An online toy brand wants a remote control humanoid toy robot for children of six and up. The child should see a character that glides, turns on the spot and seems to walk with swinging arms, and that talks, plays music and lights up. A handset comes with it. Children will pose head and arms and force them against the drive, and that must do no harm.

Each toy travels by courier in its window box. Most returns in this class are for broken limbs, loose trim or a toy that falls over, so these matter more than extra tricks. Floors are indoor: wood, tile and thin mats. Small children must not get at any cells. EN 71-1 and EN IEC 62115 apply.

The maker is a toy factory that moulds plastic and assembles by hand. Moulds should open straight, with side cores only where nothing else will do. The line has no time for adjusting single toys.

| Target or limit | Value |
|---|---|
| Volume | 100,000 a year |
| Factory cost, packed | US$13 at most |
| Height | 300 mm |
| Width and depth as packed, arms down | 260 mm and 120 mm at most |
| Mass without handset | 700 g at most |
| Supply inside the robot | 3.7 V, rechargeable |
| Charging | brand's USB lead, 5 V, 3.5 x 1.35 mm barrel plug |
| Play on one charge | 1 h |
| Speed on a hard floor | 0.15 m/s at least |
| Stays upright on a slope of | 8° |
| Side push at a foot, or press on a toe | 70 N, nothing breaks |
| Handset range indoors | 4 m |

---

**Walking without balancing**

The robot has to look as if it walks, and it must not fall over. A true step means standing on one foot. With the feet 96 mm apart, the hip then holds 0.7 kg x 9.81 x 0.048 m = 0.33 N m sideways. That takes at least two strong servos a leg, plus balance sensing, and US$13 doesn't pay for it. A wheeled base under rigid legs is cheapest, but it only glides.

I choose a skater: each foot has its own motor, one driven wheel and one idler. Both feet together glide, opposed they turn, and one ahead of the other makes a stride. Two motors do everything, and all four wheels stay down.

For the stride, the legs swing on one cross shaft at the hips, 8.9° back and 8° ahead. Over 116 mm from hip to ankle that puts the feet 116 x (sin 8.9° + sin 8°) = 34 mm apart. If the sole tilted with the leg, one wheel of the 44 mm wheelbase would lift 44 x sin 8.9° = 6.8 mm. So a levelling link runs inside each leg, 13 mm behind the hip-ankle line, and makes a parallelogram. The knee is fixed.

A rocker in the torso joins the legs through two upright rods, so one goes back as the other comes ahead. The same rods rock the shoulders, and the arms swing about 15° one way and 18° the other without a motor of their own.

Centring springs could bring the feet together, but they'd have to drive the gearboxes backward. I put a vane on the left rod in a slotted light barrier on the main board instead, and the controller creeps the feet level with the wheels.

**The foot drive**

The supply is 3.7 V; behind a diode the motors see 3.4 V. A size 130 motor then turns at 6,800 x 3.4 / 3.7 = 6,250 rpm. On a 26 mm wheel, 0.15 m/s is 110 rpm, so the ratio may be 57:1 at most. I take three stages, 8:28, 10:37 and 10:37, which give 48:1 and 130 rpm, or 0.178 m/s running free.

Two stages of 7:1 would save a gear, but an 8-tooth pinion then needs a 56-tooth wheel. At module 0.5 its radius is 14 mm, and the axle is only 13 mm above the floor.

The motor stalls at 1.2 mN m. Times 48, at about 60% efficiency, that is 0.035 N m at the wheel. The driven wheel stands 10 mm behind the ankle and the idler 34 mm ahead, so with the weight over the ankle the driven tyre carries about 34/44 of a foot's 3.1 N, or 2.4 N. At a friction of 0.7 it slips near 0.7 x 2.4 N x 13 mm = 0.02 N m, before the motor stalls. The diode also keeps a pushed toy's motors from feeding the cell and braking.

The gears are acetal on steel shafts, in a nylon case and cover. Both feet take the same gearbox.

**Staying up in a shallow box**

The brief allows 120 mm of depth, and the feet are about 97 mm long. Ramped skids at toe and heel clear the floor by 2 and 1.4 mm and catch the robot as it tips. My mass list puts the centre of mass some 130 mm up. On 8°, plus the 3.6° that it rocks back onto the heel skid, it moves 130 x tan 11.6° = 27 mm, and the skid is 32 mm behind the ankle. Play in the legs eats into that, so each toe holds an 18 g steel block, and a small spring in each ankle keeps the pins on one side of their play.

**Loads on hips and ankles**

A 70 N side push at floor level, 150 mm below the hip, bends the 5 mm hip shaft with 70 x 150 = 10.5 N m, or 860 MPa. A 70 N press on the toe, 61 mm ahead of the ankle, loads the link with 70 x 61 / 12.2 = 350 N, since the 13 mm lever shrinks to 12.2 mm with the leg back. The 4 mm rod at the link's top overhangs its frame by 18.7 mm and sees up to 1,040 MPa. Mild steel would bend in both places. Hard-drawn wire, at around 1,500 MPa, holds. The link is glass-filled nylon with a T section, which buckles near 500 N.

**Joints a child may force**

Each shoulder has a slip clutch: a spring presses an acetal crank on the ABS hub with 45 N, and at a mean radius of 8.8 mm and a friction of 0.3 it slips at 0.12 N m. That is about five times the moment of a level arm, so poses hold and the linkage is spared. A rigid joint would send every twist into the rods.

The elbow turns 0 to 80° against a rubber ring, and the neck ±30° against another. The hands are rigid and carry nothing. At their end stops neither elbow nor neck can slip, so it isn't shown that forcing them there does no harm. The stops' strength has to be worked out and tested before release.

**Shells, moulds and screws**

At 100,000 a year, injection moulding is the plain choice for the shells, in ABS for its toughness and gloss. Walls are 1.8 mm on the torso and 1.5 mm on head and limbs. Every limb is split in two, so nearly all moulds open straight; only the finger block and the hip frame need side cores. The upper-arm halves, finger block and shield halves serve both arms, which saves moulds.

Visor and waist lens are polycarbonate. Chest and waist trim is held by studs, heat-formed behind the shell, so there is no glue to fail in transit. Shells could be welded, but a returned toy could then not be opened. I use thread-forming screws, 82 with the handset, and accept the labour.

**Electronics and leads**

One 600 mAh lithium-polymer cell lies in a frame in the back. The main board stands on that frame and carries the power switch, charging socket, hip sensor, front infrared receiver, waist lamp and amplifier. Chest and pelvis front therefore carry no wires.

A radio link would work behind the robot's back, but it adds a transmitter, a receiver and their approval. Infrared needs an LED and two receivers, one looking out through the waist lens and one through the back shell. With the front one alone, a toy that glides away would show the child its back and no longer hear the handset. The rear one lies in a fence behind a flared hole, where the cell frame holds it, and costs a lead of three wires. Cost decides for infrared.

Two wires run through the neck to the visor lamp, and two through each hip to a motor, passing close to the pivots. The arms have none. The six plugs differ in series or poles, so none fits a wrong socket.

The handset runs on two AAA cells behind a door with a captive screw.

**Assembly and service**

Legs, arms and head are built as units. The back shell lies open side up and takes rocker, rods, speaker, rear receiver, cell frame and cell. Then come the legs on their hip frame, and each arm and the head under its own bearing cap. The board goes on last and is plugged in with every lead in view. Chest and pelvis front close it with nine screws from behind, and the same nine open it for repair.

**Check against the brief**

- Height: met, 299 mm.
- Width and depth: met, about 235 mm over the shields with arms straight, and 97 mm with the feet side by side, as packed. A full stride takes 34 mm more.
- Mass: I planned for 550 g, and the list of pieces comes to about 630 g. Met by that sum, to be weighed.
- Supply and charging: met, 3.7 V, with a socket for the brand's plug. At 0.3 A a charge takes two to three hours.
- Play: met by calculation, 600 mAh / 0.45 A = 1.3 h.
- Speed: 0.178 m/s free; to be tested under load.
- Slope: to be tested; I expect about 10°.
- 70 N at foot or toe: the hip shaft, the link and its upper rod hold by calculation. The pins at the ankle and the plastic sockets are to be tested.
- Handset range: to be tested all round. The handset's LED sends about 30 mW/sr, which leaves 30 / 4² = 1.9 mW/m² at 4 m, and a receiver needs about 0.4, ahead or behind. From the sides both receivers see the handset aslant, so the range is least sure there.
- Floors: wood and tile suit the wheels. Thin mats are to be tested, as the heel skids clear by only 1.4 mm; if they drag, their height must change.
- Cells out of children's reach: met as drawn, behind the handset's screwed door and the robot's nine screws. The drop tests must show that both stay shut.
- No adjusting on the line: no assembly step asks for it. The controller is to trim the wheels by the hip sensor, which needs a trial with unequal motors.
- EN 71-1, EN IEC 62115 and courier drops: to be tested.
- Cost: not costed, so US$13 stays open until parts, moulds and the labour for 82 screws are priced. Two motors, passive hips and arms, shared mouldings and infrared serve it.

Weak spots I accept: the low skids rule out pile carpet. Moves are timed, so distances vary with floor and charge. The gearboxes are not sealed against hair and dust. One I don't accept: a hard sideways pull at the fingertips acts on a 130 mm lever, and the clutch doesn't relieve it; I'd test that first. If shoulder hub or armour cracks, it must be made stronger.

design.py (build123d, millimetres) builds the pieces and their assembly, and ends with product, the parts list, where each made piece names the folder of its shop programs. Its other words: bodies: what moves as one, the first standing still; joins: how the copies of a body hold; joints: a tree, each at 0 in the pose drawn; stops: copies that meet at the end of a range; loops: pins that close a linkage; couples: gears, screws, belts and cables; rolls: how it runs on the floor; springs: their two ends; cables: drawn only; order: each copy with the way it comes from, and how far; show: about six seconds of the product at work; along: threaded on before the wire is fixed; beside: lies by the product; yearly: how many are made in a year; spec: the ratings, loads, sizes and flows of such a product; drives: what moves each axis; tools: tool points with their payload. Part 1 of 4:

FILE: design.py
"""Remote-controlled toy humanoid. It faces -y; its own left is +x. Limbs are drawn for the left side."""
import math
from bisect import bisect
from functools import cache
from itertools import accumulate

from build123d import *


# ---------------------------------------------------------------- axes
HEIGHT = 299
SHOULDER_X, SHOULDER_Z = 74, 230
ARM_SPLAY, UPPER_ARM = 15, 37.5
ELBOW_RANGE, LEFT_ELBOW, RIGHT_ELBOW = 80, 35, 0
LEFT_ARM_BACK = 4
LEG_X, HIP_Z, KNEE = 44, 150, (-4, 101)
FOOT_X = 48
ANKLE_Z = 34
HIP_BACK, HIP_AHEAD, NECK_TURN = 8.9, 8, 30  # the rocker sends one leg ahead as the other goes back
ARM_SWING, ROCKER_SWING = (-14.6, 17.6), 4.5  # what the hips give through the rods

# ---------------------------------------------------------------- mouldings
WALL, LIMB_WALL, SMALL_WALL, RIB = 1.8, 1.5, 1.5, 1.3
DRAFT, PIN_DRAFT = 1.2, 0.6
RELIEF, DEEP_RELIEF = 0.6, 0.9  # panels and facets meet without blends
PLAY, CLOSE, TIGHT = 0.2, 0.14, 0.06  # on the diameter: running fits, close ones, and seats under a knurl
ON_STEEL = 0.1  # on the diameter: gears, links and legs on their steel pins
PEG_D, STAKE_SEAT, STAKE_HEAD = 2.5, 5, [(0, 4.4), (0.9, 4.4), (1.4, 3.2)]
SCREW_D, SCREW_L, SMALL_D, SMALL_L = 2.6, 8, 2, 8  # thread-forming screws
POST_D, TUBE_D, RECESS_D, SPIGOT_L, SEAT = 5.4, 8, 5.4, 1.2, 3
SMALL_POST_D = 4.4
SPIGOT_D = {SCREW_D: 2 * SCREW_D, SMALL_D: SMALL_POST_D}
TIE_W, TIE_T, TIE_Y, MOTOR_TIE_X = 2.5, 1, -3.5, -14.5  # cable ties

# ---------------------------------------------------------------- helmet
# rows: height, side to side, front to back, fullness, parting
HELMET = [(255, -18.5, 18.5, -16, 19, 2.6, 0), (262, -20.3, 20.3, -17, 22.5, 2.6, 0), (272, -21, 21, -18, 24.5, 2.6, 0),
          (282, -20, 20, -18, 24, 2.6, 0), (HEIGHT - 0.5, -18.4, 18.4, -18, 22, 2.8, 0)]
BROW = [(275, -19.5, 19.5, -22, 12, 3, 0), (280, -21.2, 21.2, -22.5, 12, 3, 0), (294.5, -20.7, 20.7, -22.5, 12, 3, 0)]
CREST = [(281, -5.3, 5.3, -23.3, 24.8, 5, 0), (HEIGHT, -5, 5, -23.3, 23.6, 5, 0)]
BROW_ARCH = [(23, 276.4), (17.5, 281.2), (9, 283.6), (0, 284.4)]
BROW_CREASE = [(13.4, 283.4), (11.6, 292.5)]
GUARD = [(19, -8, 270.6), (17.5, -17.5, 270.3), (6, -24, 270), (6, -24.5, 258), (17, -18, 258.6), (18.6, -8, 258.6)]
NOSE = [(3.4, -22, 272.5), (3, -26.3, 267), (3.4, -25.7, 258.4)]
MUZZLE = [(3.5, -24.6, 267.5), (7, -24.2, 263.5), (5.5, -24.5, 259), (3, -25.5, 266), (5, -25.3, 263.3), (4, -25.4, 260)]
VISOR = [(3.6, 272.8), (3.6, 271), (15, 271.4), (16, 279.6), (8, 282.4)]
VISOR_FRONT, VISOR_RADIUS, VISOR_BACK = -19.3, 21, -8
CHEEK_SLOTS = [260.5, 262.5, 264.5, 266.5, 268.5]
EAR_Z, EAR_D, EAR_X = 274.4, 16.5, 25
CHIN_Z, NECK_D, COLLAR_D, COLLAR_Z = 258, 35, 37, 254.6
JOURNAL_D, DRUM_D, DRUM_Z, NECK_RING = 14, 19, 248, (16.5, 1.5)
LUG_R, LUG_W, LUG_STOP_T, LUG_Z = 9.3, 5, 2, 241.8
NECK_GAP = 0.83 * NECK_RING[1]
EYE_Z, LAMP_PITCH, LAMP_BOARD = 277, 21, (11, 27, 1)
LAMP_PADS, LAMP_STANDOFF = [(-2, -4.5), (2, -4.5)], 1.5
HELMET_SCREWS = [(-11, 0, 265), (11, 0, 265)]

# ---------------------------------------------------------------- torso: corners of the left half
RIBCAGE = [(24, 0, 253.8), (48.6, 0, 250.8), (50.6, 0, 244), (51.3, 0, 222), (46, 0, 186), (37, 0, 175.5),
           (24, -9, 253.2), (48.2, -5, 250.2), (47.5, -17, 236), (49, -22, 221), (34, -42, 215.5), (15, -44.5, 213),
           (36, -35, 201), (17, -41, 190), (47, -20, 205), (43, -14, 187), (30, -22, 186)]
BACK = [(24, 12, 253.2), (45, 12, 249.5), (24, 21, 249), (47, 20, 238), (27, 29, 236), (47.5, 19, 205), (27, 29, 186), (41, 13, 184)]
YOKE_PLANE = (-14.6, 0.15, 0.9, 254)  # y at the middle, its fall across and down, from this height
YOKE = [(6, 253.4), (26, 253.2), (41, 249.3), (43.5, 234), (14, 223), (6, 223)]
YOKE_EDGE = [(16, -45.6, 215.6), (14, -43, 212)]
BELLY = [(15, 0, 166.4), (36.8, 0, 175.7), (44, 0, 187), (25, 0, 205), (14.8, -31, 167.2), (35, -11, 175.6), (16.5, -35, 177), (16.5, -36.5, 195),
         (31, -26, 192), (42, -15, 188)]
FLAP = [(50, -9, 224), (54.3, -4, 196), (54.3, -4, 192), (48.8, -5, 182.3), (44, -17, 189), (47, -21, 206), (36, -10, 195), (38, -10, 220),
        (50, 12, 224), (54, 13, 192), (48.5, 13, 183), (38, 14, 195)]
THROAT = [(16.6, -7, 262), (16, -12, 246), (7, -21, 240), (8, -40, 239), (17, -40, 244.5), (19.5, -40, 262)]
THROAT_PLATE = [(4, 244.6), (5.4, 248)]
BOSS_D, BOSS_X = 30, 54.4
COLLAR_BAR = [[(21.5, 253.4), (26.3, 253.2), (24.8, 237), (17.6, 243.2), (18.8, 249)], [(17.6, 243.2), (24.8, 237), (11, 231), (8, 232.5), (7.2, 236.3)]]
COLLAR_RIDGE = [[(22.8, 252.4), (25.3, 252.4), (23.6, 239.5), (20, 242.3)], [(20, 242.3), (23.6, 239.5), (11.4, 233.6), (9.4, 235.8)]]
COLLAR_HIGH = 4.2
COLLAR_PEGS = [(22.3, 243), (13.5, 235.5)]
VENT = [(28, 236.2), (40.3, 236), (38.6, 246.2), (31, 246.8)]
VENT_LOUVRES, VENT_PEGS = 5, [(33.5, 243.4), (37.2, 238.6)]
PLATE_PLANE = (-42.8, 0.23, 0, 0)
PLATE = [(9, 198), (17.2, 191.5), (32.8, 202.6), (29.2, 211.8), (9, 210.8)]
PLATE_APEX = (19, -48.5, 205.3)
PLATE_PEGS = [(14.5, 203), (23.5, 203.5)]
BUTTON = [(5, 196.5), (7, 214)]
BUTTON_Z, BUTTON_FACE, BUTTON_SEAT = 205, -47.6, -38.4
BUTTON_TRAVEL, BUTTON_PRELOAD = 0.7, 0.3  # of the switch's 1 mm; the preload takes up the tolerances
JACK_Z, JACK_D, PINHOLE = 180, 5.2, (-13.3, 1.5)
GRILLE = [(218, 14.6), (219.9, 13.8), (221.8, 13)]
PEC_SLOT = [(47.3, 218.8), (40.5, 212.5), (40, 208.8), (47, 215)]
BELLY_PANEL = [(17.5, 177), (36, 183.6), (43.5, 187), (41, 192), (36, 187), (30, 191.3), (17.5, 182.6)]
BELLY_LINE = [(0, 175.6), (12.8, 173.5), (25, 177.6), (33, 180.6)]
BELLY_STUDS = [(12, 177), (39.6, 187.6)]

# ---------------------------------------------------------------- pelvis
BELT = [(37, 0, 178), (37.3, 0, 163.6), (25, 0, 195), (36.4, -6, 177), (36.6, -6, 163.8), (29, -16, 177), (29, -16, 164), (15, -28.3, 177), (15, -28.3, 164.4),
        (36.4, 12, 177), (36.6, 12, 163.9), (26, 27, 190), (26, 27, 164.4)]
PELVIS = [(29.6, 0, 185), (29.6, 0, 130.6), (29.1, -15, 170), (29.1, -15, 133), (14, -27.5, 170), (14, -29, 137), (27, -11, 130.9), (14, -22, 131.2),
          (29, 19, 184), (29, 19, 131.2), (21, 26, 184), (21, 26, 133)]
CROTCH = [(21, 0, 145), (18.3, 0, 122), (19.8, -24, 135), (12, -30, 135), (17.6, -15, 122.5), (11, -22, 122.7), (19.8, 22, 140), (17.6, 16, 122.5)]
BEZEL_BACK, BEZEL_FRONT = -32.6, -40
BEZEL = [(6.8, 135.5), (17.8, 162), (12.7, 170)]
BEZEL_FACE = [(5.8, 137), (13.6, 159.5), (11, 162.5)]
BEZEL_NOTCH = [(4.6, 162), (7, 171)]
BEZEL_PEGS, BEZEL_STAKE_SEAT = [(-11.9, 155), (11.9, 155)], 7
LENS = [(0, 155.6), (6.5, 158), (9.4, 156), (3.8, 140.5)]
LENS_Z, LENS_PITCH = 149, 2.4
BELT_PANEL = [(18.5, 166.8), (31, 167.3), (33, 169), (33, 172), (29, 170.6)]
PELVIS_PANEL = [(17, 139), (25.5, 137), (26.5, 160), (19, 163)]
PELVIS_STUD = (22, 142)
CROTCH_SLOT = [(10.5, 126.5), (13.5, 126.5), (13.5, 132.5), (10.5, 132.5)]

# ---------------------------------------------------------------- inside the torso
CHEST_SCREWS = [(s * x, 0, z) for x, z in ((42, 244), (41, 197), (31.8, 184)) for s in (-1, 1)]
PELVIS_SCREWS = [(0, -8, 130), (-10, -8, 162), (10, -8, 162)]
BOARD_Y, BOARD_T = -22, 1.6
BOARD_BACK = BOARD_Y + BOARD_T
SWITCH_H, PLUNGER_D, PLUNGER_GRIP = 9.5 - BUTTON_PRELOAD, 3.5, 4  # 6 x 6 x 9.5 tact switch
BOARD = [(6.3, 141), (6.3, 170), (16, 176.5), (29.5, 195), (29.5, 225)]  # its tongue reaches down behind the waist lens
LOW_POSTS, HIGH_POSTS = [(-11, 185.8), (11, 185.8)], [(-19, 202), (19, 202)]
BOARD_SCREWS, BOARD_POST_D = HIGH_POSTS + LOW_POSTS, 5
SERIES = {"PH": (2, 4.5, 6, 8), "ZH": (1.5, 3.5, 4.5, 6), "PicoBlade": (1.25, 3.2, 4.2, 5.7)}  # pitch, depth, height, height with the plug in
# x, z, series, poles. No two are alike, so that each lead fits one socket only.
SOCKETS = {"cell": (-15, 218, "PH", 2), "receiver": (-24, 218, "PH", 3), "eye": (-3, 219.5, "PicoBlade", 3), "speaker": (8, 219.5, "PicoBlade", 2),
           "right motor": (-18.5, 191.5, "ZH", 3), "left motor": (18.5, 191.5, "ZH", 2)}
JACK_LUGS = [(0, 0, 1.8, 0.3), (0, -2.9, 1.8, 0.3), (2.9, 0, 0.3, 1.8)]  # pin, sleeve, break contact: x, z, width, height
SENSOR, SENSOR_SLOT, BEAM_Z = (13.1, 6.1, 10.8), (5, 8), 220.2  # slotted light barrier ITR9608
RECEIVER_Z, WAIST_LAMP_Z, WIRE_D = 152, 146, 0.8
SPEAKER_Z, SPEAKER_D, SPEAKER_Y = 214, 28, (21.5, 26.5)
REAR_RECEIVER, REAR_RECEIVER_AT = (5, 7, 2.8), (-14, 26.6, 231.5)  # infrared, without its lens; it hears the handset from behind
FRAME_Y, FRAME_T, FRAME_SCREWS = 16, 1.5, [186.2, 240.6]
CELL, CELL_Z, PAD_T, CELL_PLAY = (30, 6, 43), 213.5, 1, 0.45  # lithium-polymer cell 603040, 3 longer with its protection board
# Hard-drawn wire: the hip shaft bears 110 N sideways at the ankle, and level rod and ankle pin 85 N on a toe.
HIP_SHAFT, LEVEL_ROD, ANKLE_PIN = (5, 91.4), (4, 95.4), (3.5, 45)
LEVEL = (13, -4)  # the levelling link's pins, behind and below hip and ankle
LEVEL_AT = (LEVEL[0], HIP_Z + LEVEL[1])
HIP_RIB_X, HIP_LOBE, HIP_BOSS_D, HIP_KEY, HIP_KEY_D = 17.6, 11, 9, 5.9, 2.4
HIP_TUBES, HIP_FRAME_HALF, TAB_T = [(0, HIP_Z, 8.6), (*LEVEL_AT, 7.6)], 24.4, 2
HIP_FRAME_BANDS = [[6, 14.5, HIP_FRAME_HALF], [14.5, HIP_FRAME_HALF]]
HIP_FRAME_SCREWS = [(0, 3, 159), (0, 13, 138.4)]
HIP_PIN, SHOULDER_PIN, CRANK_PIN_D = (11.5, 8), (-6.2, -4), 3.4  # from their axes
ROD_X, ROD_Y, ROD_T, ROD_TOP, ROD_FLANGE, FORK_W, FORK_T, VANE_TIP = 22, 15, 2.5, 231, 5, 4.4, 2.5, -15
GUIDES, GUIDE_D, ROCKER_Z, ROCKER_HUB = [190, 214], 2 * SCREW_D, 176, 1.5
CRANK_END, CRANK_D, CRANK_RIB_X, HIP_CRANK_FACE = 24.7, DRUM_D, 32, 26.8
CAP_W, CAP_T, CAP_PITCH = 6.8, 1.6, 28
CLUTCH_X, CLUTCH_D, HUB_D, SPINDLE_D, SPINDLE_END, HUB_POST_END = 52, 23, 20, 15, 38.4, 27.5
SLIP_SPRING = dict(wire=1.1, outer=8.2, active_coils=4, free_length=13, fitted_length=8.5)  # 45 N: slips at 0.12 N m, five times the level arm's moment

# ---------------------------------------------------------------- shoulder armour, from the middle of its disc
ARMOUR_IN = -17
CAP_PEAK = [(ARMOUR_IN, 10), (-16.2, 22), (-13.4, 27), (-8.2, 26.3), (-4, 22.8)]
CAP_TOP = [(-4, 22.8), (10.3, 19.7), (20.9, 8.5)]
CAP_NOTCH = (9, -0.4)
CAP_DOME, SKIRT_DOME = (-4, 22.3, 45), (-2, 19, 100)  # middle, half depth, radius
SKIRT = [(ARMOUR_IN + 0.2, 2), (ARMOUR_IN + 0.3, -12), (-8.7, -17), (9.5, -17), (17.5, -10), (18.6, -3), (14.3, -0.8), (8, -0.2)]
DISC_D, DISC_RING_D, DISC_Y = 17.5, 21.5, 23.6
DIMPLES = [(-12, -8.5), (-3.8, -13), (5.2, -12.5), (12.2, -8)]
TAB_END = (-8.6, 14)
PEAK_SCREW, BARREL_PEG = (-10.9, 21), 11.5

# ---------------------------------------------------------------- arm, from the elbow: outward, back, up along the arm
BARREL_D, BARREL_HALF, BARREL_GROOVE, ARM_SECTION = 39, 13.2, 3.5, (16.5, 12.8)
FIN = [(22.6, 8, 17.4), (22.4, 8, 22), (14, 13, 17.8), (14, 13, 24.6), (-10, 13, 17.8), (-10, 13, 24.6), (-16.8, 8, 18.4), (-16.8, 8, 24.4)]
KNUCKLE_D, KNUCKLE_W, CHEEK_D, CHEEK_OUT, CHEEK_IN = 13, 16, 13.6, 16.8, -18.5
ELBOW_PIN_D, ELBOW_RING, ARM_SCREW_Z = 5.8, (6, 2), 27.5
SCOOP = [(7.4, 2), (9.3, 12.6), (18, 15)]
ELBOW_STOP = 5.5
FOREARM = [(-66, -11.3, 7, -11.7, 11.7, 3, 0), (-45, -13.7, 12.5, -15, 15, 3, 0), (-22, -15.7, 14, -16.5, 16.5, 2.8, 0), (-4, -15.2, 13, -12.4, 12.4, 2.6, 0)]
FOREARM_TOP, WRIST = -7, -63
HAND = [(-9.5, 8, -56), (7, 10, -56), (-8, 9.5, -68), (-5.5, 10.5, -76.5), (0, 11.5, -80), (3, 10, -79.5), (6, 10.5, -66)]
THUMB = [(6.3, -13, -63), (-7.6, -13.5, -63.5), (-11.4, -16, -68), (-15.4, -15, -73.6), (-11.8, -15.5, -77), (-3, -16.5, -73.5), (2, -16, -67)]
THUMB_BACK = -9
FOREARM_SLOTS = [[(-4, -52.3), (7.4, -51.7), (7.4, -54.6), (-4, -55)], [(-3.5, -57.6), (5, -57.2), (5, -61), (-0.5, -61.2)]]
FOREARM_SCREWS = [(-1, 0, -15), (-2, 2, -70)]
FINGERS = [(1.6, -81), (1.4, -85.5), (-2.4, -90), (-15.9, -93.4), (-19.7, -81.4), (-19, -80.8), (-15.8, -79.7), (-13, -86), (-9.5, -84.8), (-6.7, -81)]
FINGER_W, FINGER_PARTING, TENON_W, TENON_T = 5.6, -81.4, 6.8, 4
# The shield is parted along its ridge, so that the cuff needs no slide
BLADE = [(27.5, 0, -8.3), (24.8, 0, -37), (21.4, 0, -51), (11, 0, -76.8), (4, 0, -78.6), (10.5, 0, -15), (17, 0, -4), (22.4, 0, 1),
         (27, -10, -9), (24, -11.5, -37), (20.7, -11.5, -50), (10.7, -9.5, -76), (22.3, -8, 0.6), (17.3, -15, -7), (12.5, -20.3, -15.5), (13, -20.3, -43), (4.8, -13.2, -78)]
CUFF = [(-19, 0, -22.3), (-17.6, 0, -45), (17, 0, -43), (17, 0, -8), (-18.6, -10, -22.8), (-17.2, -10, -44.6), (-14, -19, -25.5), (-13.3, -18.6, -44.2),
        (15, -18.6, -42.4), (13, -19.4, -16), (15.5, -14.5, -9)]
BUCKLE = [(-21, -6, -27), (-21, -6, -39.5), (-17.5, -7.5, -26), (-16.8, -7.5, -40.5)]
CUFF_PANEL = [(9.6, -18.8), (-10.5, -29.3), (-10, -37), (9.4, -35.4)]
SHIELD_SCREW, DUMMY_BOLT = (-5.5, -31.6), (16.6, -43.6)
SHIELD_PEG, SHIELD_PAD, SHIELD_SEAT = (5, -25), 16.2, 18.4
LOUVRES = [-14, -19, -24, -29, -34]

# ---------------------------------------------------------------- leg
# rows: height, back to front, inner to outer side, fullness, parting
THIGH = [(104, -16, 17.5, 27.5, 60, 2.8, LEG_X), (112, -18.5, 20, 24, 61.5, 2.8, LEG_X), (121, -20, 21, 21.8, 63, 2.8, LEG_X),
         (130, -21, 21.6, 19.5, 63.2, 2.6, LEG_X), (162.4, -21, 21.4, 17, 60.6, 2.6, LEG_X)]
THIGH_FLAT, THIGH_STEP = 30.5, 128
LEG_LEAN = 0.062  # the shin stands out by this much a millimetre below the knee
# corners from the shin's middle
KNEE_BAND = [(0, -26, 111), (12, -24, 111), (18.3, -12, 111), (9, -20.5, 114), (0, -22, 92), (12, -20.5, 92), (16.6, -10, 92), (17, 10, 111), (16.3, 10, 92), (9, 18, 111), (9, 18, 92)]
KNEE_PLATE = [(0, -29.5, 101.5), (14, -27, 101), (18.5, -15, 99.5), (0, -31, 83), (15, -28.5, 83.5), (20.5, -15, 70), (19.5, 8, 97), (20.5, 8, 72), (11, 19, 97), (11, 19, 72)]
SHIN = [(40, -21, 20.5, 28.5, 66.5, 2.4, LEG_X), (70, -21.5, 20.5, 27.5, 64.6, 2.4, LEG_X), (106, -15, 16.8, 29, 59, 2.6, LEG_X)]
CALF = [(20.5, 7, 94), (23.5, 6, 89), (25.3, 5, 79), (25, 6, 62), (23.3, -14, 71), (20, -17, 71), (23, -13, 53), (20, -16, 52.5), (22.5, 11, 56.5),
        (12, 19.6, 93), (15, 23, 86), (16, 25, 76), (16, 24.7, 66), (14, 22.6, 57), (21.5, 16.5, 84), (22, 17.5, 62)]
CALF_PANEL = [(11, 80), (11, 61), (-8, 62)]
SHIN_STRIP = [(9.5, -23.2, 50), (8.5, -23, 86), (13, -17, 50), (12, -17, 86), (12, 0, 50), (12, 0, 86)]
GAITER = [(12, -27.5, 52.5), (18, -18, 58), (20.5, 0, 62), (13, 20.5, 62), (15, -31, 38), (15, -31, 14), (22.8, -22, 30), (22.8, -22, 14),
          (25, -15, 32), (25, -15, 14), (25, 8, 32), (25, 8, 14), (15, 23, 36), (15, 23, 14)]
FLARE = [(21.6, 0, 55), (23.4, -23, 28.3), (30.5, -15, 29), (28.3, 3, 27.8), (23, 12, 29), (10, -10, 29), (10, 0, 50)]  # ends high enough for the ankle's swing
ARCH = [(-40, 34), (-29.4, 34), (-22.2, 23.2), (-17, 22), (8.5, 22), (20.6, 33), (35, 33)]
KNEE_D, KNEE_HALF = 20, 22.6
THIGH_RINGS, THIGH_LINE = [(3, 135), (-5, 129), (-12, 122.5)], [(11, 132), (-13, 113.5), (-13, 114.5), (11, 133)]
INNER_RING = (-9.5, 119)
ACCENT_BARS = [[(-15.6, 149.2), (6, 151.6), (5, 157), (-11.5, 155)], [(-14.5, 139.6), (7, 142.6), (7, 148.6), (-16, 146)]]
ACCENT_PROUD = 1.6
ACCENT_X, ACCENT_T, ACCENT_SCREWS = 48, 1.5, [(-9, 136.5), (3, 138.5)]
LEG_SCREWS = [(LEG_X, *KNEE), (LEG_X, -20, 83), (LEG_X, -16, 107), (LEG_X, 19.5, 72), (LEG_X, -12, 128.5)]
WIRE_HOLE, WIRE_WINDOW = (-9.8, HIP_Z - 0.5), (5.2, 9.2)  # wide enough for the motor's plug
LINK_X, LINK_T, LINK_EYE_D, LINK_FLANGE, LINK_WEB = (38.5, 44, 47.6, 52), 2, 7.4, (-0.4, 1.8), -5.5
# 4.8 N, 12 ahead of the ankle: it keeps every pin of leg, link and rocker on one side of its play, and outweighs the body's push on a slanted leg
ANKLE_SPRING = dict(wire=0.6, outer=6, active_coils=6, free_length=17.5, fitted_length=14)
SPRING_AT = (53, -12, 37.5)

# ---------------------------------------------------------------- foot, from its middle
SOLE_Z = 4
SOLE = [(0, -61.5, SOLE_Z), (14, -61, 4.4), (20.5, -57.5, 4.5), (30, -12, 4.7), (28, 14, 4.7), (21, 26, 4.5), (12, 32, 4.3), (0, 32.4, SOLE_Z), (12, 32, 8), (0, 32.4, 8),
        (20, -52, 20.5), (28.8, -12, 21.5), (27, 12, 21.5), (20, 24, 22), (16, -49, 24), (25, -12, 24.2), (24, 10, 24.2)]
TOE = [(0, -61.3, 4.4), (14, -60.6, 4.8), (13.3, -50.5, 31.5), (0, -51, 31.9), (15.5, -28, 37), (0, -28, 37.5), (23.5, -20, 20), (20, -20, 8), (18, -50, 18)]
HEEL = [(19.5, 23, 28), (11, 29.5, 29.6), (0, 30, 30), (23, 10, 26), (24, 10, 10), (19.5, 25, 10), (11, 31, 10), (15, 10, 29.6)]
TONGUE = [(8.5, -31, 38), (3.5, -40, 35.9), (9.5, -31, 35.8), (4.5, -41, 33.6)]
TOE_SKID = [(-60.5, 5), (-58.5, 2), (-56.5, 2), (-52, 5)]
HEEL_SKID = [(25, 5), (31.8, 1.4), (32.8, 1.4), (33.5, 2.2), (33.5, 5)]  # ramped both ways
WEIGHT, WEIGHT_AT = (10, 19, 12), (-12.7, -37.3, 12.9)  # with the heel skid, it keeps the robot up on a slope of 10 degrees
WEIGHT_SCREW = (WEIGHT_AT[0] + WEIGHT[0] / 2, -25.2, 11)
FOOT_SCREWS = [(-52.1, 11), (24.3, 24)]
FOOT_WEBS = [[(0, -2.5), (-9, 0.8), (-9, 5.8), (0, 2.5)], [(0, -2.5), (9, -1), (9, 8), (-2.5, 8), (-2.5, 0)]]  # from the screws
# the drive
WHEEL_D, WHEEL_W, RIM_D, DRIVE_Y, IDLER_Y = 26, 8, 21, 10, -34
AXLE_Z, TYRE_BORE = WHEEL_D / 2, RIM_D - 0.6  # the tyre is stretched on
MOTOR_AT, MOTOR_L, MOTOR_SHAFT_D, MOTOR_BOSS = (-12, 25), 25, 2, (10, 2)
MODULE, SHIFT, BACKLASH = 0.5, 0.35, 0.1
STAGES = [(8, 28), (10, 37), (10, 37)]
LAYERS = [(7.9, 10), (10.6, 13.1), (13.7, 16.5)]
CASE_FACE, CASE_FLOOR, CASE_RIM, COVER_FACE = 4.5, 6.5, 17.5, 19.2
AXLE, JOURNAL, WHEEL_PIN, LINK_PIN, GEAR_SHAFT, SHAFT_CHAMFER = (3, 25), 4, (2.7, 16), (4, 18), (2, 14.5), 0.3
AXLE_STEPS = [(-WHEEL_W / 2, AXLE[0] - 0.6), (0.3 - WHEEL_W / 2, AXLE[0]), (WHEEL_W / 2, AXLE[0]), (WHEEL_W / 2, JOURNAL), (LAYERS[2][0], JOURNAL),
              (LAYERS[2][0], AXLE[0]), (AXLE[1] - WHEEL_W / 2 - 0.3, AXLE[0]), (AXLE[1] - WHEEL_W / 2, AXLE[0] - 0.6)]
WHEEL_PIN_STEPS, LINK_PIN_STEPS = ([(-1.2, d + 1.9), (-0.9, d + 2.5), (0, d + 2.5), (0, d), (length - 0.4, d), (length, d - 0.6)] for d, length in (WHEEL_PIN, LINK_PIN))
PIN_HEAD_X, SHAFT_FLOOR, MOTOR_SHAFT_END = -WHEEL_W / 2 - 0.3, 5.6, CASE_FACE + 9.5
CASE_WINDOW, CASE_DRAFT, CASE_WALL = (-15, 21), 0.55, 1.2
COVER_SCREWS = [(-21.8, 10), (6, 26.6)]
CASE_PLATE = [(-55.7, 8.8), (-54, 7.3), (-34, 8), (-25, 7), (18, 7), (21.5, 18), (27.9, 21), (27.9, 27.4), (18.5, 27.5), (17.2, 33), (14.5, 34.6), (2, 38), (-3, 38),
              (-6, 37.3), (-17, 37.3), (-22, 32), (-23, 23), (-34, 19), (-52.5, 15), (-55.3, 13)]

# ---------------------------------------------------------------- handset: it lies on its back beside the robot, nose toward +y
HANDSET_X = 125
TIERS = BACK_Z, SEAM_Z, FACE_Z = 0, 13, 21
# half outlines at the back, round the seam and on the face
KEY_FIELD = [[(5, 60), (18, 52), (23, 38), (24.5, 20), (18, 0)], [(7, 64.5), (22, 56), (27.5, 40), (29.5, 20), (22, -3)], [(6, 63), (19, 53), (23.5, 38), (25.5, 18), (20, 1)]]
GRIP = [[(15.5, 12), (18.5, -30), (15, -57), (5, -65.5)], [(18.3, 12), (22.5, -30), (15.5, -62), (6, -67.5)], [(14.5, 12), (15.5, -30), (11, -56), (5, -64.5)]]
TAIL = [(5.8, -67.4, SEAM_Z - 1.6), (5.8, -67.4, SEAM_Z + 1.6)]
HORN = [(7, 67.5, SEAM_Z), (11, 67.5, SEAM_Z), (22.6, 56.4, SEAM_Z), (23.5, 48, SEAM_Z), (7, 54, SEAM_Z),
        (7.6, 65.6, 22), (10, 65.6, 22), (19.6, 55.6, 22), (20, 49.5, 22), (7.6, 56.5, 22), (8, 60, 5), (19, 52, 5)]
HANDSET_LINES = [[(19.4, 47.5), (22, 38), (23.9, 18.2), (19, 3), (7.5, 3)], [(10.5, -35), (8, -54)], [(6.5, -46.5), (2.2, -50), (1.2, -59)], [(10.5, -33), (0, -37.5)]]
HANDSET_SLOTS = [[(9.2, 63.6), (18, 55.2), (18.3, 52.4), (9.2, 57.8)], [(18.2, -36), (19.8, -36), (16.6, -51), (15, -51)]]
HANDSET_TAB = (7.5, 1.9, 4.1)
KEYS_Y, KEY_D, KEY_TOP, KEY_CORNER = 28, 11.6, 23.2, 1.2
UP_KEY, SIDE_KEY = [(0, 20.2), (7.6, 13.4), (6.6, 10.6)], [(14.8, 0), (10.8, 7.8), (7.8, 7)]
CORNER_KEYS = [[(9.5, 15), (12, 19.5), (18.5, 12.5), (19, 4.5), (16, 4)], [(10.5, -15), (14, -19.5), (20, -17.5), (21, -4), (17.5, -3.5)]]
# inside
MAT, MAT_T, KEY_FEET, PILL = [(19, -21.3), (22.2, -17), (22.2, -2), (20.3, 14), (14, 21.3)], 1, [(4.2, 7.8), (7.5, 18.3), (17.8, 0)], (4, 0.2)
KEY_BOARD, KEY_BOARD_Z = [(12.5, -2.4), (21.5, 12), (21.5, 42), (12, 57.8)], 16
HANDSET_SCREWS = [*((s * 9.5, y, KEY_BOARD_Z) for y in (3.3, 52.5) for s in (-1, 1)), (0, -61.5, SEAM_Z)]
SHORT_L, EMITTER_D, EMITTER_Y, EMITTER_LEGS, CELL_PADS = 6, 5, 57.4, 3.8, [(-3.5, 1.5), (3.5, 1.5)]
AAA, HOLDER, BAY_Y, LEDGE_Z = (10.3, 44.3), (24.6, 53, 12.8), -28, 3
DOOR_SCREW, DOOR_CUP_D, DOOR_END, TONGUES = (0, 4, 3.5), 7, BAY_Y - HOLDER[1] / 2 - 1, (-7.5, 7.5)
SCREW_WAIST, DOOR_HOLE_D = (1.4, 1.8), 1.7  # the door's screw is run through its hole once, and then turns in it, captive

# ================================================================ shapes that many pieces use
X, Y, Z = Vector(1, 0, 0), Vector(0, 1, 0), Vector(0, 0, 1)
CUT, KEEP = Mode.SUBTRACT, Mode.INTERSECT
UPRIGHT_Y = Plane((0, 0, 0), x_dir=Z, z_dir=Y)  # rows that run up and part across y
UPRIGHT_X = Plane((0, 0, 0), x_dir=Z, z_dir=X)  # rows that run up and part across x


def tan(degrees):
    return math.tan(math.radians(degrees))


def flip(points, i=0):
    return [tuple(-v if k == i else v for k, v in enumerate(p)) for p in points]


def both(points, i=0):
    """The points and their mirror images, in order round an outline."""
    return [*points, *flip([p for p in points if p[i]], i)[::-1]]


def spot(axis, at, along):
    """The point with these two coordinates across an axis, and one along it."""
    return Vector(*at[:"xyz".index(axis)], along, *at["xyz".index(axis):])


def polyhedron(polygons):
    solid = Solid(Shell([Face(Wire.make_polygon(p)) for p in polygons]))
    return solid if solid.volume > 0 else Solid(solid.wrapped.Reversed())


@cache
def facet_planes(corners):
    with BuildPart() as hull:
        ConvexPolyhedron(corners)
    middle, planes = hull.part.center(), []
    for face in hull.faces():
        n, p = face.normal_at(), face.vertices()[0].center()
        n = n if n.dot(p - middle) > 0 else -n
        if all(math.dist(tuple(n), m) > 1e-6 for m, _ in planes):
            planes.append((tuple(n), n.dot(p)))
    return planes


def facets(corners, inset=0):
    """The faceted block through these corners, with every facet set in by inset."""
    planes, polygons = facet_planes(tuple(map(tuple, corners))), []
    for n, d in planes:
        on = Plane(Vector(n) * (d - inset), z_dir=n)
        outline = [tuple(on.from_local_coords(p)) for p in ((-900, -900), (900, -900), (900, 900), (-900, 900))]
        for m, e in planes:
            over, kept = [x * m[0] + y * m[1] + z * m[2] - e + inset for x, y, z in outline], []
            for p, q, s, t in zip(outline, outline[1:] + outline[:1], over, over[1:] + over[:1]):
                if s < 1e-8:
                    kept.append(p)
                if min(s, t) < -1e-8 and max(s, t) > 1e-8:
                    kept.append(tuple(a + (b - a) * s / (s - t) for a, b in zip(p, q)))
            outline = kept
        outline = [p for p, q in zip(outline, outline[1:] + outline[:1]) if math.dist(p, q) > 1e-6]
        if len(outline) > 2:
            polygons.append(outline)
    return polyhedron(polygons)


def armour(corners, inset, axis, side, parting=0):
    """Facets for the half shell on one side of a parting: every corner is carried down to the parting with draft."""
    i = "xyz".index(axis)
    spans = [(min(p[k] for p in corners), max(p[k] for p in corners)) for k in range(3)]
    apex = 0.35 * min(b - a for k, (a, b) in enumerate(spans) if k != i) / tan(DRAFT)
    feet = [tuple(parting if k == i else (a + b) / 2 + (p[k] - (a + b) / 2) / (1 - abs(p[i] - parting) / apex) for k, (a, b) in enumerate(spans)) for p in corners]
    own = [p for p in corners if (p[i] - parting) * side > 0]
    return facets([*feet, *own, *(tuple(2 * parting - v if k == i else v for k, v in enumerate(p)) for p in own)], inset)


def grown(outline, by):
    """The outline with every edge moved out."""
    turn = math.copysign(1, sum(a[0] * b[1] - a[1] * b[0] for a, b in zip(outline, outline[1:] + outline[:1])))
    normals = [((b[1] - a[1]) * turn / math.dist(a, b), (a[0] - b[0]) * turn / math.dist(a, b)) for a, b in zip(outline, outline[1:] + outline[:1])]
    return [tuple(p[k] + by * (m[k] + n[k]) / (1 + m[0] * n[0] + m[1] * n[1]) for k in (0, 1)) for p, m, n in zip(outline, normals[-1:] + normals, normals)]


def seam(points, width=0.8):
    """The outline of a narrow groove along these points."""
    normals = [Vector(b[1] - a[1], a[0] - b[0]).normalized() for a, b in zip(points, points[1:])]
    mitres = [(m + n) * (width / 2 / (1 + m.dot(n))) for m, n in zip(normals[:1] + normals, normals + normals[-1:])]
    left, right = ([(p[0] + s * m.X, p[1] + s * m.Y) for p, m in zip(points, mitres)] for s in (1, -1))
    return left + right[::-1]


def prism(outline, axis, *levels, draft=0):
    """The outline carried along an axis. It has its size at the first level, and narrows by the draft toward the others."""
    rings = [[spot(axis, p, v) for p in grown(outline, -abs(v - levels[0]) * tan(draft))] for v in sorted(levels)]
    return polyhedron([rings[0], rings[-1], *([a[k - 1], a[k], b[k], b[k - 1]] for a, b in zip(rings, rings[1:]) for k in range(len(a)))])


def box(u0, u1, v0, v1):
    return [(u0, v0), (u1, v0), (u1, v1), (u0, v1)]


def turned(at, way, *steps):
    """A body of revolution about a line through at; each step is (distance along, diameter)."""
    plane = Plane(Vector(at), x_dir=Z if abs(way.Z) < 0.9 else X, z_dir=way)
    profile = [(0, 0, steps[0][0]), *((d / 2, 0, s) for s, d in steps if d), (0, 0, steps[-1][0])]
    return Solid.revolve(Face(Wire.make_polygon([plane.from_local_coords(p) for p in profile])), 360, Axis(plane.origin, way))


def pin(at, way, d, length, draft=PIN_DRAFT):
    """A round boss or hole that has its diameter at its start, and widens by the draft."""
    return turned(at, way, (0, d), (length, d + 2 * length * tan(draft)))


def peg(at, way, d, length):
    """A parallel peg with a lead-in."""
    return turned(at, way, (0, d), (length - 0.4, d), (length, d - 0.6))


def bore(at, way, d, depth, draft=PIN_DRAFT):
    """A cored hole with a lead-in at its mouth."""
    return turned(at, way, (-0.1, d + 0.7), (0.3, d), (depth, d - 2 * depth * tan(draft)))


def lobes(circles, axis, start, end, draft=DRAFT):
    """A plate whose outline is wrapped round circles (u, v, radius), given anticlockwise; it narrows from start to end."""
    def outline(level, less):
        edges, touches = [], []
        for a, b in zip(circles, circles[1:] + circles[:1]):
            touches.append(math.atan2(b[1] - a[1], b[0] - a[0]) - math.acos((a[2] - b[2]) / math.dist(a[:2], b[:2])))
        for c, nxt, into, out in zip(circles, circles[1:] + circles[:1], touches[-1:] + touches, touches):
            rim = lambda k, t: spot(axis, (k[0] + (k[2] - less) * math.cos(t), k[1] + (k[2] - less) * math.sin(t)), level)
            edges += [Edge.make_three_point_arc(rim(c, into), rim(c, into + (out - into) % math.tau / 2), rim(c, out)), Edge.make_line(rim(c, out), rim(nxt, out))]
        return Wire(edges)
    return Solid.make_loft([outline(start, 0), outline(end, abs(end - start) * tan(draft))], ruled=True)


def ring(at, way, outer, inner, length):
    return pin(at, way, outer, length, 0) - pin(at, way, inner, length, 0)


def beyond(axis, side, parting=0):
    """All that lies on one side of a parting."""
    return prism(box(-400, 400, -400, 400), axis, parting, parting + side * 400)


# A screwed joint between two shells: at lies where the post meets the tube, and way is the way the screw goes in.
# The post's spigot bottoms in the tube, so that the screw clamps through solid plastic.
def screw_post(at, way, length=45):
    return pin(at, way, POST_D, length)


def screw_spigot(at, way, d=SCREW_D, longer=0):
    return peg(Vector(at) + way * (1 + longer), -way, SPIGOT_D[d], SPIGOT_L + 1 + longer)


def screw_pilot(at, way, depth, d=SCREW_D):
    return bore(Vector(at) - way * SPIGOT_L, way, 0.8 * d + 0.1, depth + SPIGOT_L)


def screw_tube(at, way, length=45):
    return pin(at, -way, TUBE_D, length)


def screw_recess(at, way, d=SCREW_D, length=45):
    return turned(at, -way, (-0.1, SPIGOT_D[d] + 0.8), (0.3, SPIGOT_D[d] + PLAY), (SPIGOT_L, SPIGOT_D[d] + PLAY), (SPIGOT_L, d + 0.3),
                  (SEAT, d + 0.3), (SEAT, RECESS_D), (length, RECESS_D + 2 * length * tan(PIN_DRAFT)))


def stud(at, seat, staked, sunk_in=0):
    """A trim's stud along y, from at through a boss that ends at seat. As moulded it stands proud by its head's volume."""
    root, tip = Vector(at) - Y * sunk_in, PEG_D - 2 * (seat + sunk_in) * tan(PIN_DRAFT)
    proud = turned(at, Y, *STAKE_HEAD).volume / (math.pi * (tip - 0.04) ** 2 / 4)
    end = STAKE_HEAD if staked else [(proud, tip - 2 * proud * tan(PIN_DRAFT))]
    return turned(root, Y, (0, PEG_D), (seat + sunk_in, tip), *((seat + sunk_in + s, d) for s, d in end))


def depth_in(room, at, way):
    """How far it is from a point in a room to its wall."""
    return min(d for p, _ in room.find_intersection_points(Axis(Vector(at) - way * 0.01, way)) if (d := (p - Vector(at)).dot(way)) > 0.5)


def pilots(room, places, way):
    return [screw_pilot(at, way, min(depth_in(room, at, way) - 0.8, 21)) for at in places]


def section(x, y0, y1, z0, z1, n, mid, slope):
    """The outline across X at x: y0 to y1 wide at height mid, z0 to z1 high. n: 2 an ellipse, 3 full. Both halves lean in from mid by slope, the draft."""
    y, half, edges = (y0 + y1) / 2, (y1 - y0) / 2, []
    for high in (z1 - mid, z0 - mid):
        lean = min(slope * abs(high), 0.6 * half)
        turns = [k * math.pi / 200 for k in range(201)]
        rise = [abs(math.sin(t)) ** (2 / n) if 0 < k < 200 else 0 for k, t in enumerate(turns)]
        fine = [(x, y + (half - lean * r) * math.copysign(abs(math.cos(t)) ** (2 / n), math.cos(t)), mid + high * r) for t, r in zip(turns, rise)]
        run = [0, *accumulate(math.dist(a, b) for a, b in zip(fine, fine[1:]))]
        spots = [(bisect(run, s := run[-1] * k / 12) - 1, s) for k in range(1, 12)]
        points = [fine[0], *(Vector(fine[i]) + (Vector(fine[i + 1]) - Vector(fine[i])) * ((s - run[i]) / (run[i + 1] - run[i])) for i, s in spots), fine[-1]]
        ways = [Vector(0, -lean, way * high).normalized() * (run[-1] / 12) for way in (1, -1)]
        edges.append(Edge.make_spline([Vector(p) for p in points], ways, parameters=list(range(13)), scale=False))
    return Wire(edges)


def even(rows, count):
    """Rows at even steps, on curves that pass through the given ones and never overshoot them."""
    steps = [math.hypot(b[0] - a[0], max(abs(v - u) for u, v in zip(a[1:5], b[1:5]))) for a, b in zip(rows, rows[1:])]
    rates = [[(v - u) / h for u, v in zip(a, b)] for a, b, h in zip(rows, rows[1:], steps)]
    slopes = [rates[0], *([2 * p * q / (p + q) if p * q > 0 else 0 for p, q in zip(a, b)] for a, b in zip(rates, rates[1:])), rates[-1]]
    out = []
    for i in range(count):
        s, k = i * sum(steps) / (count - 1), 0
        while k < len(steps) - 1 and s > steps[k]:
            s, k = s - steps[k], k + 1
        t, h = s / steps[k], steps[k]
        out.append([(1 + 2 * t) * (1 - t) ** 2 * a + t * (1 - t) ** 2 * h * p + t * t * (3 - 2 * t) * b + t * t * (t - 1) * h * q
                    for a, b, p, q in zip(rows[k], rows[k + 1], slopes[k], slopes[k + 1])])
    return out


def sculpted(rows, inset, at, dome=0, rounding=1):
    """A smooth body through rows, set in by inset. dome closes its top over that depth; with no rounding it keeps its width, as a barrel."""
    near = lambda rs, k: (rs[max(k - 1, 0)], rs[min(k + 1, len(rs) - 1)])
    slope = lambda rs, k, i: (near(rs, k)[1][i] - near(rs, k)[0][i]) / (near(rs, k)[1][0] - near(rs, k)[0][0])
    rows = [(r[0], *(r[i] + inset * math.hypot(1, slope(rows, k, i)) * (1 if i % 2 else -1) for i in range(1, 5)), *r[5:]) for k, r in enumerate(rows)]
    if dome:
        x, y0, y1, z0, z1, n, mid = rows.pop()
        y = (y0 + y1) / 2
        for f in (1, 0.99, 0.97, 0.93, 0.87, 0.8, 0.7, 0.6, 0.5, 0.4, 0.3, 0.2, 0.12):
            g = f ** rounding
            rows.append((x - inset - (dome - inset) * (1 - math.sqrt(1 - f * f)), y + (y0 - y) * g, y + (y1 - y) * g, mid + (z0 - mid) * f, mid + (z1 - mid) * f, n, mid))
    rows = even(rows, 18 if dome else 7)
    steep = [min(math.hypot(1, max(abs(slope(rows, k, 1)), abs(slope(rows, k, 2)))), 4) for k in range(len(rows))]
    return Solid.make_loft([section(*r, tan(1.5) * s).transform_shape(at.reverse_transform) for r, s in zip(rows, steep)])


def raised(form, outlines, axis, start, end, height=RELIEF):
    """Panels that stand proud of a form."""
    skin = form(-height)
    return [s for outline in outlines for s in (skin & prism(outline, axis, start, end)).solids()]


def sunk(form, tools, depth=RELIEF):
    """What these tools take out of a form's face."""
    core = form(depth)
    return [s for tool in tools for s in (tool - core).solids()]


def pair(outlines):
    return [*outlines, *map(flip, outlines)]


# ================================================================ head
def brow_form(inset):
    with BuildPart() as brow:
        add(sculpted([(z, x0 + 0.7 * inset, x1 - 0.7 * inset, *rest) for z, x0, x1, *rest in BROW], inset, UPRIGHT_Y, dome=10.5))
        add(prism(grown([*both(BROW_ARCH), (-23, 270), (23, 270)], inset), "y", 1, -30, draft=-5.4), mode=CUT)
        add(beyond("y", 1, 0.5), mode=CUT)
    return brow.part


@cache
def helmet_form(inset, side):
    with BuildPart() as form:
        add(sculpted(HELMET, inset, UPRIGHT_Y, dome=12))
        add(turned((0, 0, CHIN_Z + inset), Z, (-0.9, 0), (0.9, 70), (50, 70)), mode=KEEP)
        if side < 0:
            add(armour(both(GUARD), inset, "y", side))
            add(brow_form(inset))
        add(turned((0, 0, COLLAR_Z + inset), Z, (-0.4, 0), (0.55, NECK_D - 2 * inset), (8, NECK_D - 2 * inset)))
        d, x = EAR_D - 2 * inset, EAR_X - inset
        add(turned((0, 0, EAR_Z), X, (-x, 0), (0.4 - x, d - 4), (1.6 - x, d - 0.8), (4 - x, d), (x - 4, d), (x - 1.6, d - 0.8), (x - 0.4, d - 4), (x, 0)))
    return form.part


def neck_journal():
    """The journal, and under the collar's ceiling a drum with a groove for the friction ring."""
    ceiling, root = COLLAR_Z - WALL - DRUM_Z, DRUM_D + PLAY - 2 * NECK_GAP
    return turned((0, 0, DRUM_Z), Z, (-3.6, 0), (-3.1, DRUM_D), (-1.1, DRUM_D), (-1, root), (1, root), (1.1, DRUM_D), (ceiling - 0.6, DRUM_D), (ceiling - 0.4, JOURNAL_D),
                  (ceiling + WALL + 1, JOURNAL_D))


def neck_bore():
    wide, narrow = DRUM_D - 5.4, JOURNAL_D - 2 * SMALL_WALL
    return turned((0, 0, DRUM_Z), Z, (-8, wide), (2, wide), (3, narrow), (COLLAR_Z + 3 - DRUM_Z, narrow))


def neck_lug():
    """Hangs under the drum, between two stops in the back."""
    return prism(box(-LUG_W / 2, LUG_W / 2, LUG_Z, DRUM_Z - 2), "y", 5, LUG_R + 1, draft=PIN_DRAFT) & pin((0, 0, LUG_Z - 1), Z, 2 * LUG_R, 7, 0)


def visor_window():
    return prism(both(VISOR), "y", -5, -30, draft=PIN_DRAFT)


LAMP_POSTS, EYE_BOARD_Y = [-LAMP_PITCH / 2, LAMP_PITCH / 2], VISOR_BACK + LAMP_STANDOFF


def helmet_half(side, room):
    with BuildPart() as shell:
        add(helmet_form(0, side))
        add(sculpted(CREST, 0, UPRIGHT_Y, dome=13, rounding=0) & beyond("z", 1, BROW_ARCH[-1][1] + 0.6))
        add([turned((s * EAR_X, 0, EAR_Z), X * s, (-0.8, 8.6), (0.3, 7), (0.5, 0)) for s in (-1, 1)])
        add(neck_journal())
        add([armour(both(c), 0, "y", side) for c in (NOSE, MUZZLE)] if side < 0 else neck_lug())
        add(beyond("y", -side), mode=CUT)
        add([room, neck_bore()], mode=CUT)
    return shell.part

@cache
def make_helmet_front():
    with BuildPart() as room:
        add(helmet_form(LIMB_WALL, -1))
        add([screw_post(at, -Y) for at in HELMET_SCREWS], mode=CUT)
        add([pin((0, VISOR_BACK - RIB, EYE_Z + z), -Y, SMALL_POST_D, 20) for z in LAMP_POSTS], mode=CUT)
    with BuildPart() as helmet:
        add(helmet_half(-1, room.part))
        add(visor_window(), mode=CUT)
        slots = pair([box(12.5, 17, z, z + 0.8) for z in CHEEK_SLOTS])
        add(sunk(lambda inset: armour(both(GUARD), inset, "y", -1), [prism(s, "y", -16, -30) for s in slots]), mode=CUT)
        add(sunk(lambda inset: helmet_form(inset, -1), [prism(line, "y", -9, -30) for line in pair([seam(BROW_CREASE)])], 0.5), mode=CUT)
        add([screw_spigot(at, -Y) for at in HELMET_SCREWS])
        add(pilots(helmet_form(LIMB_WALL, -1), HELMET_SCREWS, -Y), mode=CUT)
        add([bore((0, VISOR_BACK - RIB, EYE_Z + z), -Y, 0.8 * SMALL_D, depth) for z, depth in zip(LAMP_POSTS, (12, 9))], mode=CUT)
    return helmet.part


@cache
def make_helmet_rear():
    with BuildPart() as room:
        add(helmet_form(LIMB_WALL, 1))
        add([screw_tube(at, -Y) for at in HELMET_SCREWS], mode=CUT)
    with BuildPart() as helmet:
        add(helmet_half(1, room.part))
        add([screw_recess(at, -Y) for at in HELMET_SCREWS], mode=CUT)
    return helmet.part


def visor_form(inset):
    with BuildPart() as form:
        add(prism(grown(both(VISOR), -0.15 - inset), "y", VISOR_BACK + inset, -30, draft=DRAFT))
        d = 2 * (VISOR_RADIUS - inset)
        add(turned((0, VISOR_FRONT + VISOR_RADIUS, EYE_Z), Z, (-10, d + 3), (10, d - 3)), mode=KEEP)
    return form.part


@cache
def make_visor():
    with BuildPart() as visor:
        add(visor_form(0))
        add(lobes([(0, EYE_Z + z, 2.8) for z in LAMP_POSTS], "y", VISOR_BACK, VISOR_BACK - RIB))  # ears for the lamp board's screws
        add(visor_form(RIB), mode=CUT)
        add([pin((0, EYE_BOARD_Y, EYE_Z + z), -Y, SMALL_POST_D, LAMP_STANDOFF) for z in LAMP_POSTS])  # room for the board's parts and solder joints
        add([pin((0, EYE_BOARD_Y, EYE_Z + z), -Y, SMALL_D + 0.3, RIB + LAMP_STANDOFF, 0) for z in LAMP_POSTS], mode=CUT)
    return visor.part


@cache
def make_eye_board():
    with BuildPart() as board:
        with BuildSketch():
            RectangleRounded(*LAMP_BOARD[:2], 2)
            with Locations([(0, y) for y in LAMP_POSTS]):
                Circle(1.1, mode=CUT)
        extrude(amount=LAMP_BOARD[2])
    return board.part


# ================================================================ torso
def laid(outline, plane, lift=0):
    """Points (x, z) laid on a sloping face of the chest, and lifted forward off it."""
    y, across, down, z0 = plane
    return [(x, y + across * abs(x) + down * (z - z0) - lift, z) for x, z in outline]


def plate_seat():
    return [*laid(grown(PLATE, 0.25), PLATE_PLANE), *laid(grown(PLATE, 0.6), PLATE_PLANE, 14)]


@cache
def chest_form(inset, side):
    with BuildPart() as form:
        add([armour(c, inset, "y", side) for c in (both(RIBCAGE + BACK), FLAP, flip(FLAP))])
        if side < 0:
            add([armour(both(c), inset, "y", side) for c in (laid(YOKE, YOKE_PLANE) + YOKE_EDGE, BELLY)])
            add([facets(c, -inset) for c in (both(THROAT), plate_seat(), flip(plate_seat()))], mode=CUT)
        d = COLLAR_D - 2 * inset
        add(turned((0, 0, COLLAR_Z - inset), Z, (-20, d + 7), (-4, d), (-0.6, d), (0.4, 0)))
        d, x = BOSS_D - 2 * inset, BOSS_X - inset
        add([turned((0, 0, SHOULDER_Z), X * s, (38, d), (x - 2, d), (x - 0.5, d - 2.5), (x + 0.3, 0)) for s in (-1, 1)])
    return form.part


@cache
def pelvis_form(inset, side):
    with BuildPart() as form:
        add([armour(both(c), inset, "y", side) for c in (BELT, PELVIS, CROTCH)])
        if side < 0:
            nose = [(x, y, min(z, 165.8)) for x, z in both(BEZEL) for y in (BEZEL_BACK, -1)]
            add(armour(nose, inset, "y", side))
    return form.part


def torso_bores():
    """Neck and shoulder bearings, split between chest and back."""
    return [pin((0, 0, COLLAR_Z - 3), Z, JOURNAL_D + PLAY, 6, 0), *(pin((s * (BOSS_X + 2), 0, SHOULDER_Z), X * -s, HUB_D + PLAY, 14, 0) for s in (-1, 1))]


def saddle_bores():
    """The inner bearings of neck and shoulders; each has a cap."""
    return [pin((0, 0, DRUM_Z - 3.7), Z, DRUM_D + PLAY, 6.5, 0), *(pin((s * CRANK_RIB_X - 3, 0, SHOULDER_Z), X, CRANK_D + PLAY, 6, 0) for s in (-1, 1))]


def hip_openings():
    """Windows for the hip bosses. Their slanted sides are the legs' stops, their top backs the hip frame up in a fall, and a notch ahead takes the motor's lead."""
    low, top = HIP_LOBE + HIP_BOSS_D / 2 + 0.3, HIP_Z + HIP_BOSS_D / 2 + 0.25
    flank = lambda swing, down: (HIP_BOSS_D / 2 / math.cos(math.radians(swing)) + down * tan(swing), HIP_Z - down)
    rear = [flank(HIP_BACK, low), flank(HIP_BACK, 4), (flank(HIP_BACK, 4)[0], top - 0.2)]
    front = [flank(HIP_AHEAD, low), flank(HIP_AHEAD, 4), (3 - WIRE_HOLE[0], HIP_Z - 3.7), (3 - WIRE_HOLE[0], top - 1)]
    outline = [(0, HIP_Z - low - 0.4), *rear, (0, top), *flip(front)[::-1]]
    return [prism(outline, "x", s * 26, s * 32) for s in (-1, 1)]


def rib(u0, u1, v0, v1, side, start=0, length=48):
    """A rib along y that has its size at its free edge, and thickens toward its shell."""
    return prism(box(u0, u1, v0, v1), "y", start, start + side * length, draft=-0.55)


def from_front(y, z, d, x0, x1):
    """A round seat across x, open toward the front."""
    return lobes([(-5, z, d / 2 + (y + 5) * tan(PIN_DRAFT)), (y, z, d / 2)], "x", x0, x1, 0)


def hip_saddles():
    """Two ribs whose jaws reach over and under the hip frame's tubes."""
    seats = [from_front(y, z, d + ON_STEEL, -20, 20) for y, z, d in HIP_TUBES]
    jaws = lambda x: rib(x - 0.9, x + 0.9, HIP_Z - 2, HIP_Z + 10, 1, -3).fuse(rib(x - 0.78, x + 0.78, HIP_Z - 14, HIP_Z - 1, 1, LEVEL[0] - 4))
    return [jaws(s * HIP_RIB_X).cut(*seats) for s in (-1, 1)]


def level_slots():
    return [from_front(*LEVEL_AT, LEVEL_ROD[0] + ON_STEEL, s * 26, s * 32) for s in (-1, 1)]


def trim_pegs():
    """Where the studs of the collar bars, vents and plates enter the chest."""
    left = [*laid(COLLAR_PEGS + VENT_PEGS, YOKE_PLANE), *laid(PLATE_PEGS, PLATE_PLANE)]
    return left + flip(left)


def trim_holes():
    return [turned(at, Y, (-1.5, PEG_D + CLOSE), (3, PEG_D + CLOSE), (STAKE_SEAT + 0.5, PEG_D + PLAY)) for at in trim_pegs()]


def chest_windows():
    """For the button, the charging socket and the charge lamp. The socket's has a lead-in behind it."""
    jack = turned((0, -28, JACK_Z), -Y, (0, JACK_D + 2), (5, JACK_D + 2), (6, JACK_D), (12, JACK_D))
    return [prism(grown(both(BUTTON), 0.3), "y", BUTTON_SEAT + 1, -52, draft=PIN_DRAFT), jack, pin((PINHOLE[0], -28, JACK_Z), -Y, PINHOLE[1], 12, 0)]


@cache
def make_chest():
    form = lambda inset: chest_form(inset, -1)
    with BuildPart() as room:
        add(form(WALL))
        add(pelvis_form(WALL, -1) & beyond("z", -1, JACK_Z))
        add([screw_post(at, -Y) for at in CHEST_SCREWS], mode=CUT)
        add([pin(Vector(at) + Y * STAKE_SEAT, -Y, PEG_D + 2.2, 8) for at in trim_pegs()], mode=CUT)
        add(prism(grown(both(BUTTON), 1.6), "y", BUTTON_SEAT, -50, draft=-DRAFT), mode=CUT)
    with BuildPart() as chest:
        add(form(0))
        add(raised(form, [*pair([BELLY_PANEL]), both(THROAT_PLATE)], "y", -5, -50, DEEP_RELIEF))
        for vent in (VENT, flip(VENT)):
            add(facets([*laid(grown(vent, 2), YOKE_PLANE, -0.5), *laid(grown(vent, 1.1), YOKE_PLANE, 1.6)]))
            add(facets([*laid(grown(vent, 0.2), YOKE_PLANE), *laid(grown(vent, 0.3), YOKE_PLANE, 4)]), mode=CUT)
        lines = [*(box(-x, x, z - 0.45, z + 0.45) for z, x in GRILLE), *pair([PEC_SLOT])]
        studs = [ring((s * x, -10, z), -Y, 3.8, 2, 35) for x, z in BELLY_STUDS for s in (-1, 1)]
        add(sunk(form, [prism(line, "y", -15, -50) for line in lines], DEEP_RELIEF), mode=CUT)
        add(sunk(form, [prism(seam(flip(BELLY_LINE)[:0:-1] + BELLY_LINE), "y", -10, -50), *studs]), mode=CUT)
        add([beyond("y", 1), room.part], mode=CUT)
        add([*torso_bores(), *chest_windows(), *trim_holes()], mode=CUT)
        add([screw_spigot(at, -Y) for at in CHEST_SCREWS])
        add(pilots(form(WALL), CHEST_SCREWS, -Y), mode=CUT)
    return chest.part


def back_form(inset):
    return chest_form(inset, 1).fuse(pelvis_form(inset, 1))


def speaker_holes():
    places = [(0, 0), *((r * math.cos(k * math.tau / n), r * math.sin(k * math.tau / n)) for r, n in ((4.5, 6), (9, 12)) for k in range(n))]
    return [pin((x, SPEAKER_Y[1] - 0.5, SPEAKER_Z + z), Y, 2, 5, 0) for x, z in places]


def receiver_fence():
    """Stands on the back round the rear receiver, and is open upward for its lead."""
    (x, y, z), (w, h, d) = REAR_RECEIVER_AT, REAR_RECEIVER
    inside = box(x - w / 2 - 0.1, x + w / 2 + 0.1, z - h / 2 - 0.1, z + h)
    return rib(x - w / 2 - 1.2, x + w / 2 + 1.2, z - h / 2 - 1.2, z + h / 2, 1, y - d - 0.4) - prism(inside, "y", y, y - d - 1, draft=-PIN_DRAFT)


def receiver_window():
    """Holds the rear receiver's lens, and flares outward to widen its view."""
    return turned(REAR_RECEIVER_AT, Y, (-0.1, 4.4), (0.6, 4.4), (2.6, 8.4))


PIVOTS = [*((s * ROD_X, ROD_Y - 0.2, z) for s in (-1, 1) for z in GUIDES), (0, ROD_Y + ROD_T + 0.2 - ROCKER_HUB, ROCKER_Z)]
JOURNALS = [ROD_T + 0.4] * 4 + [ROD_T + ROCKER_HUB + 0.4]
CAP_SEATS = [(Vector(CRANK_RIB_X, 0, SHOULDER_Z), Z), (Vector(-CRANK_RIB_X, 0, SHOULDER_Z), Z), (Vector(0, 0, DRUM_Z), X)]  # left arm, right arm, neck
CAP_SCREWS = [[at + along * (k * CAP_PITCH / 2) for k in (-1, 1)] for at, along in CAP_SEATS]
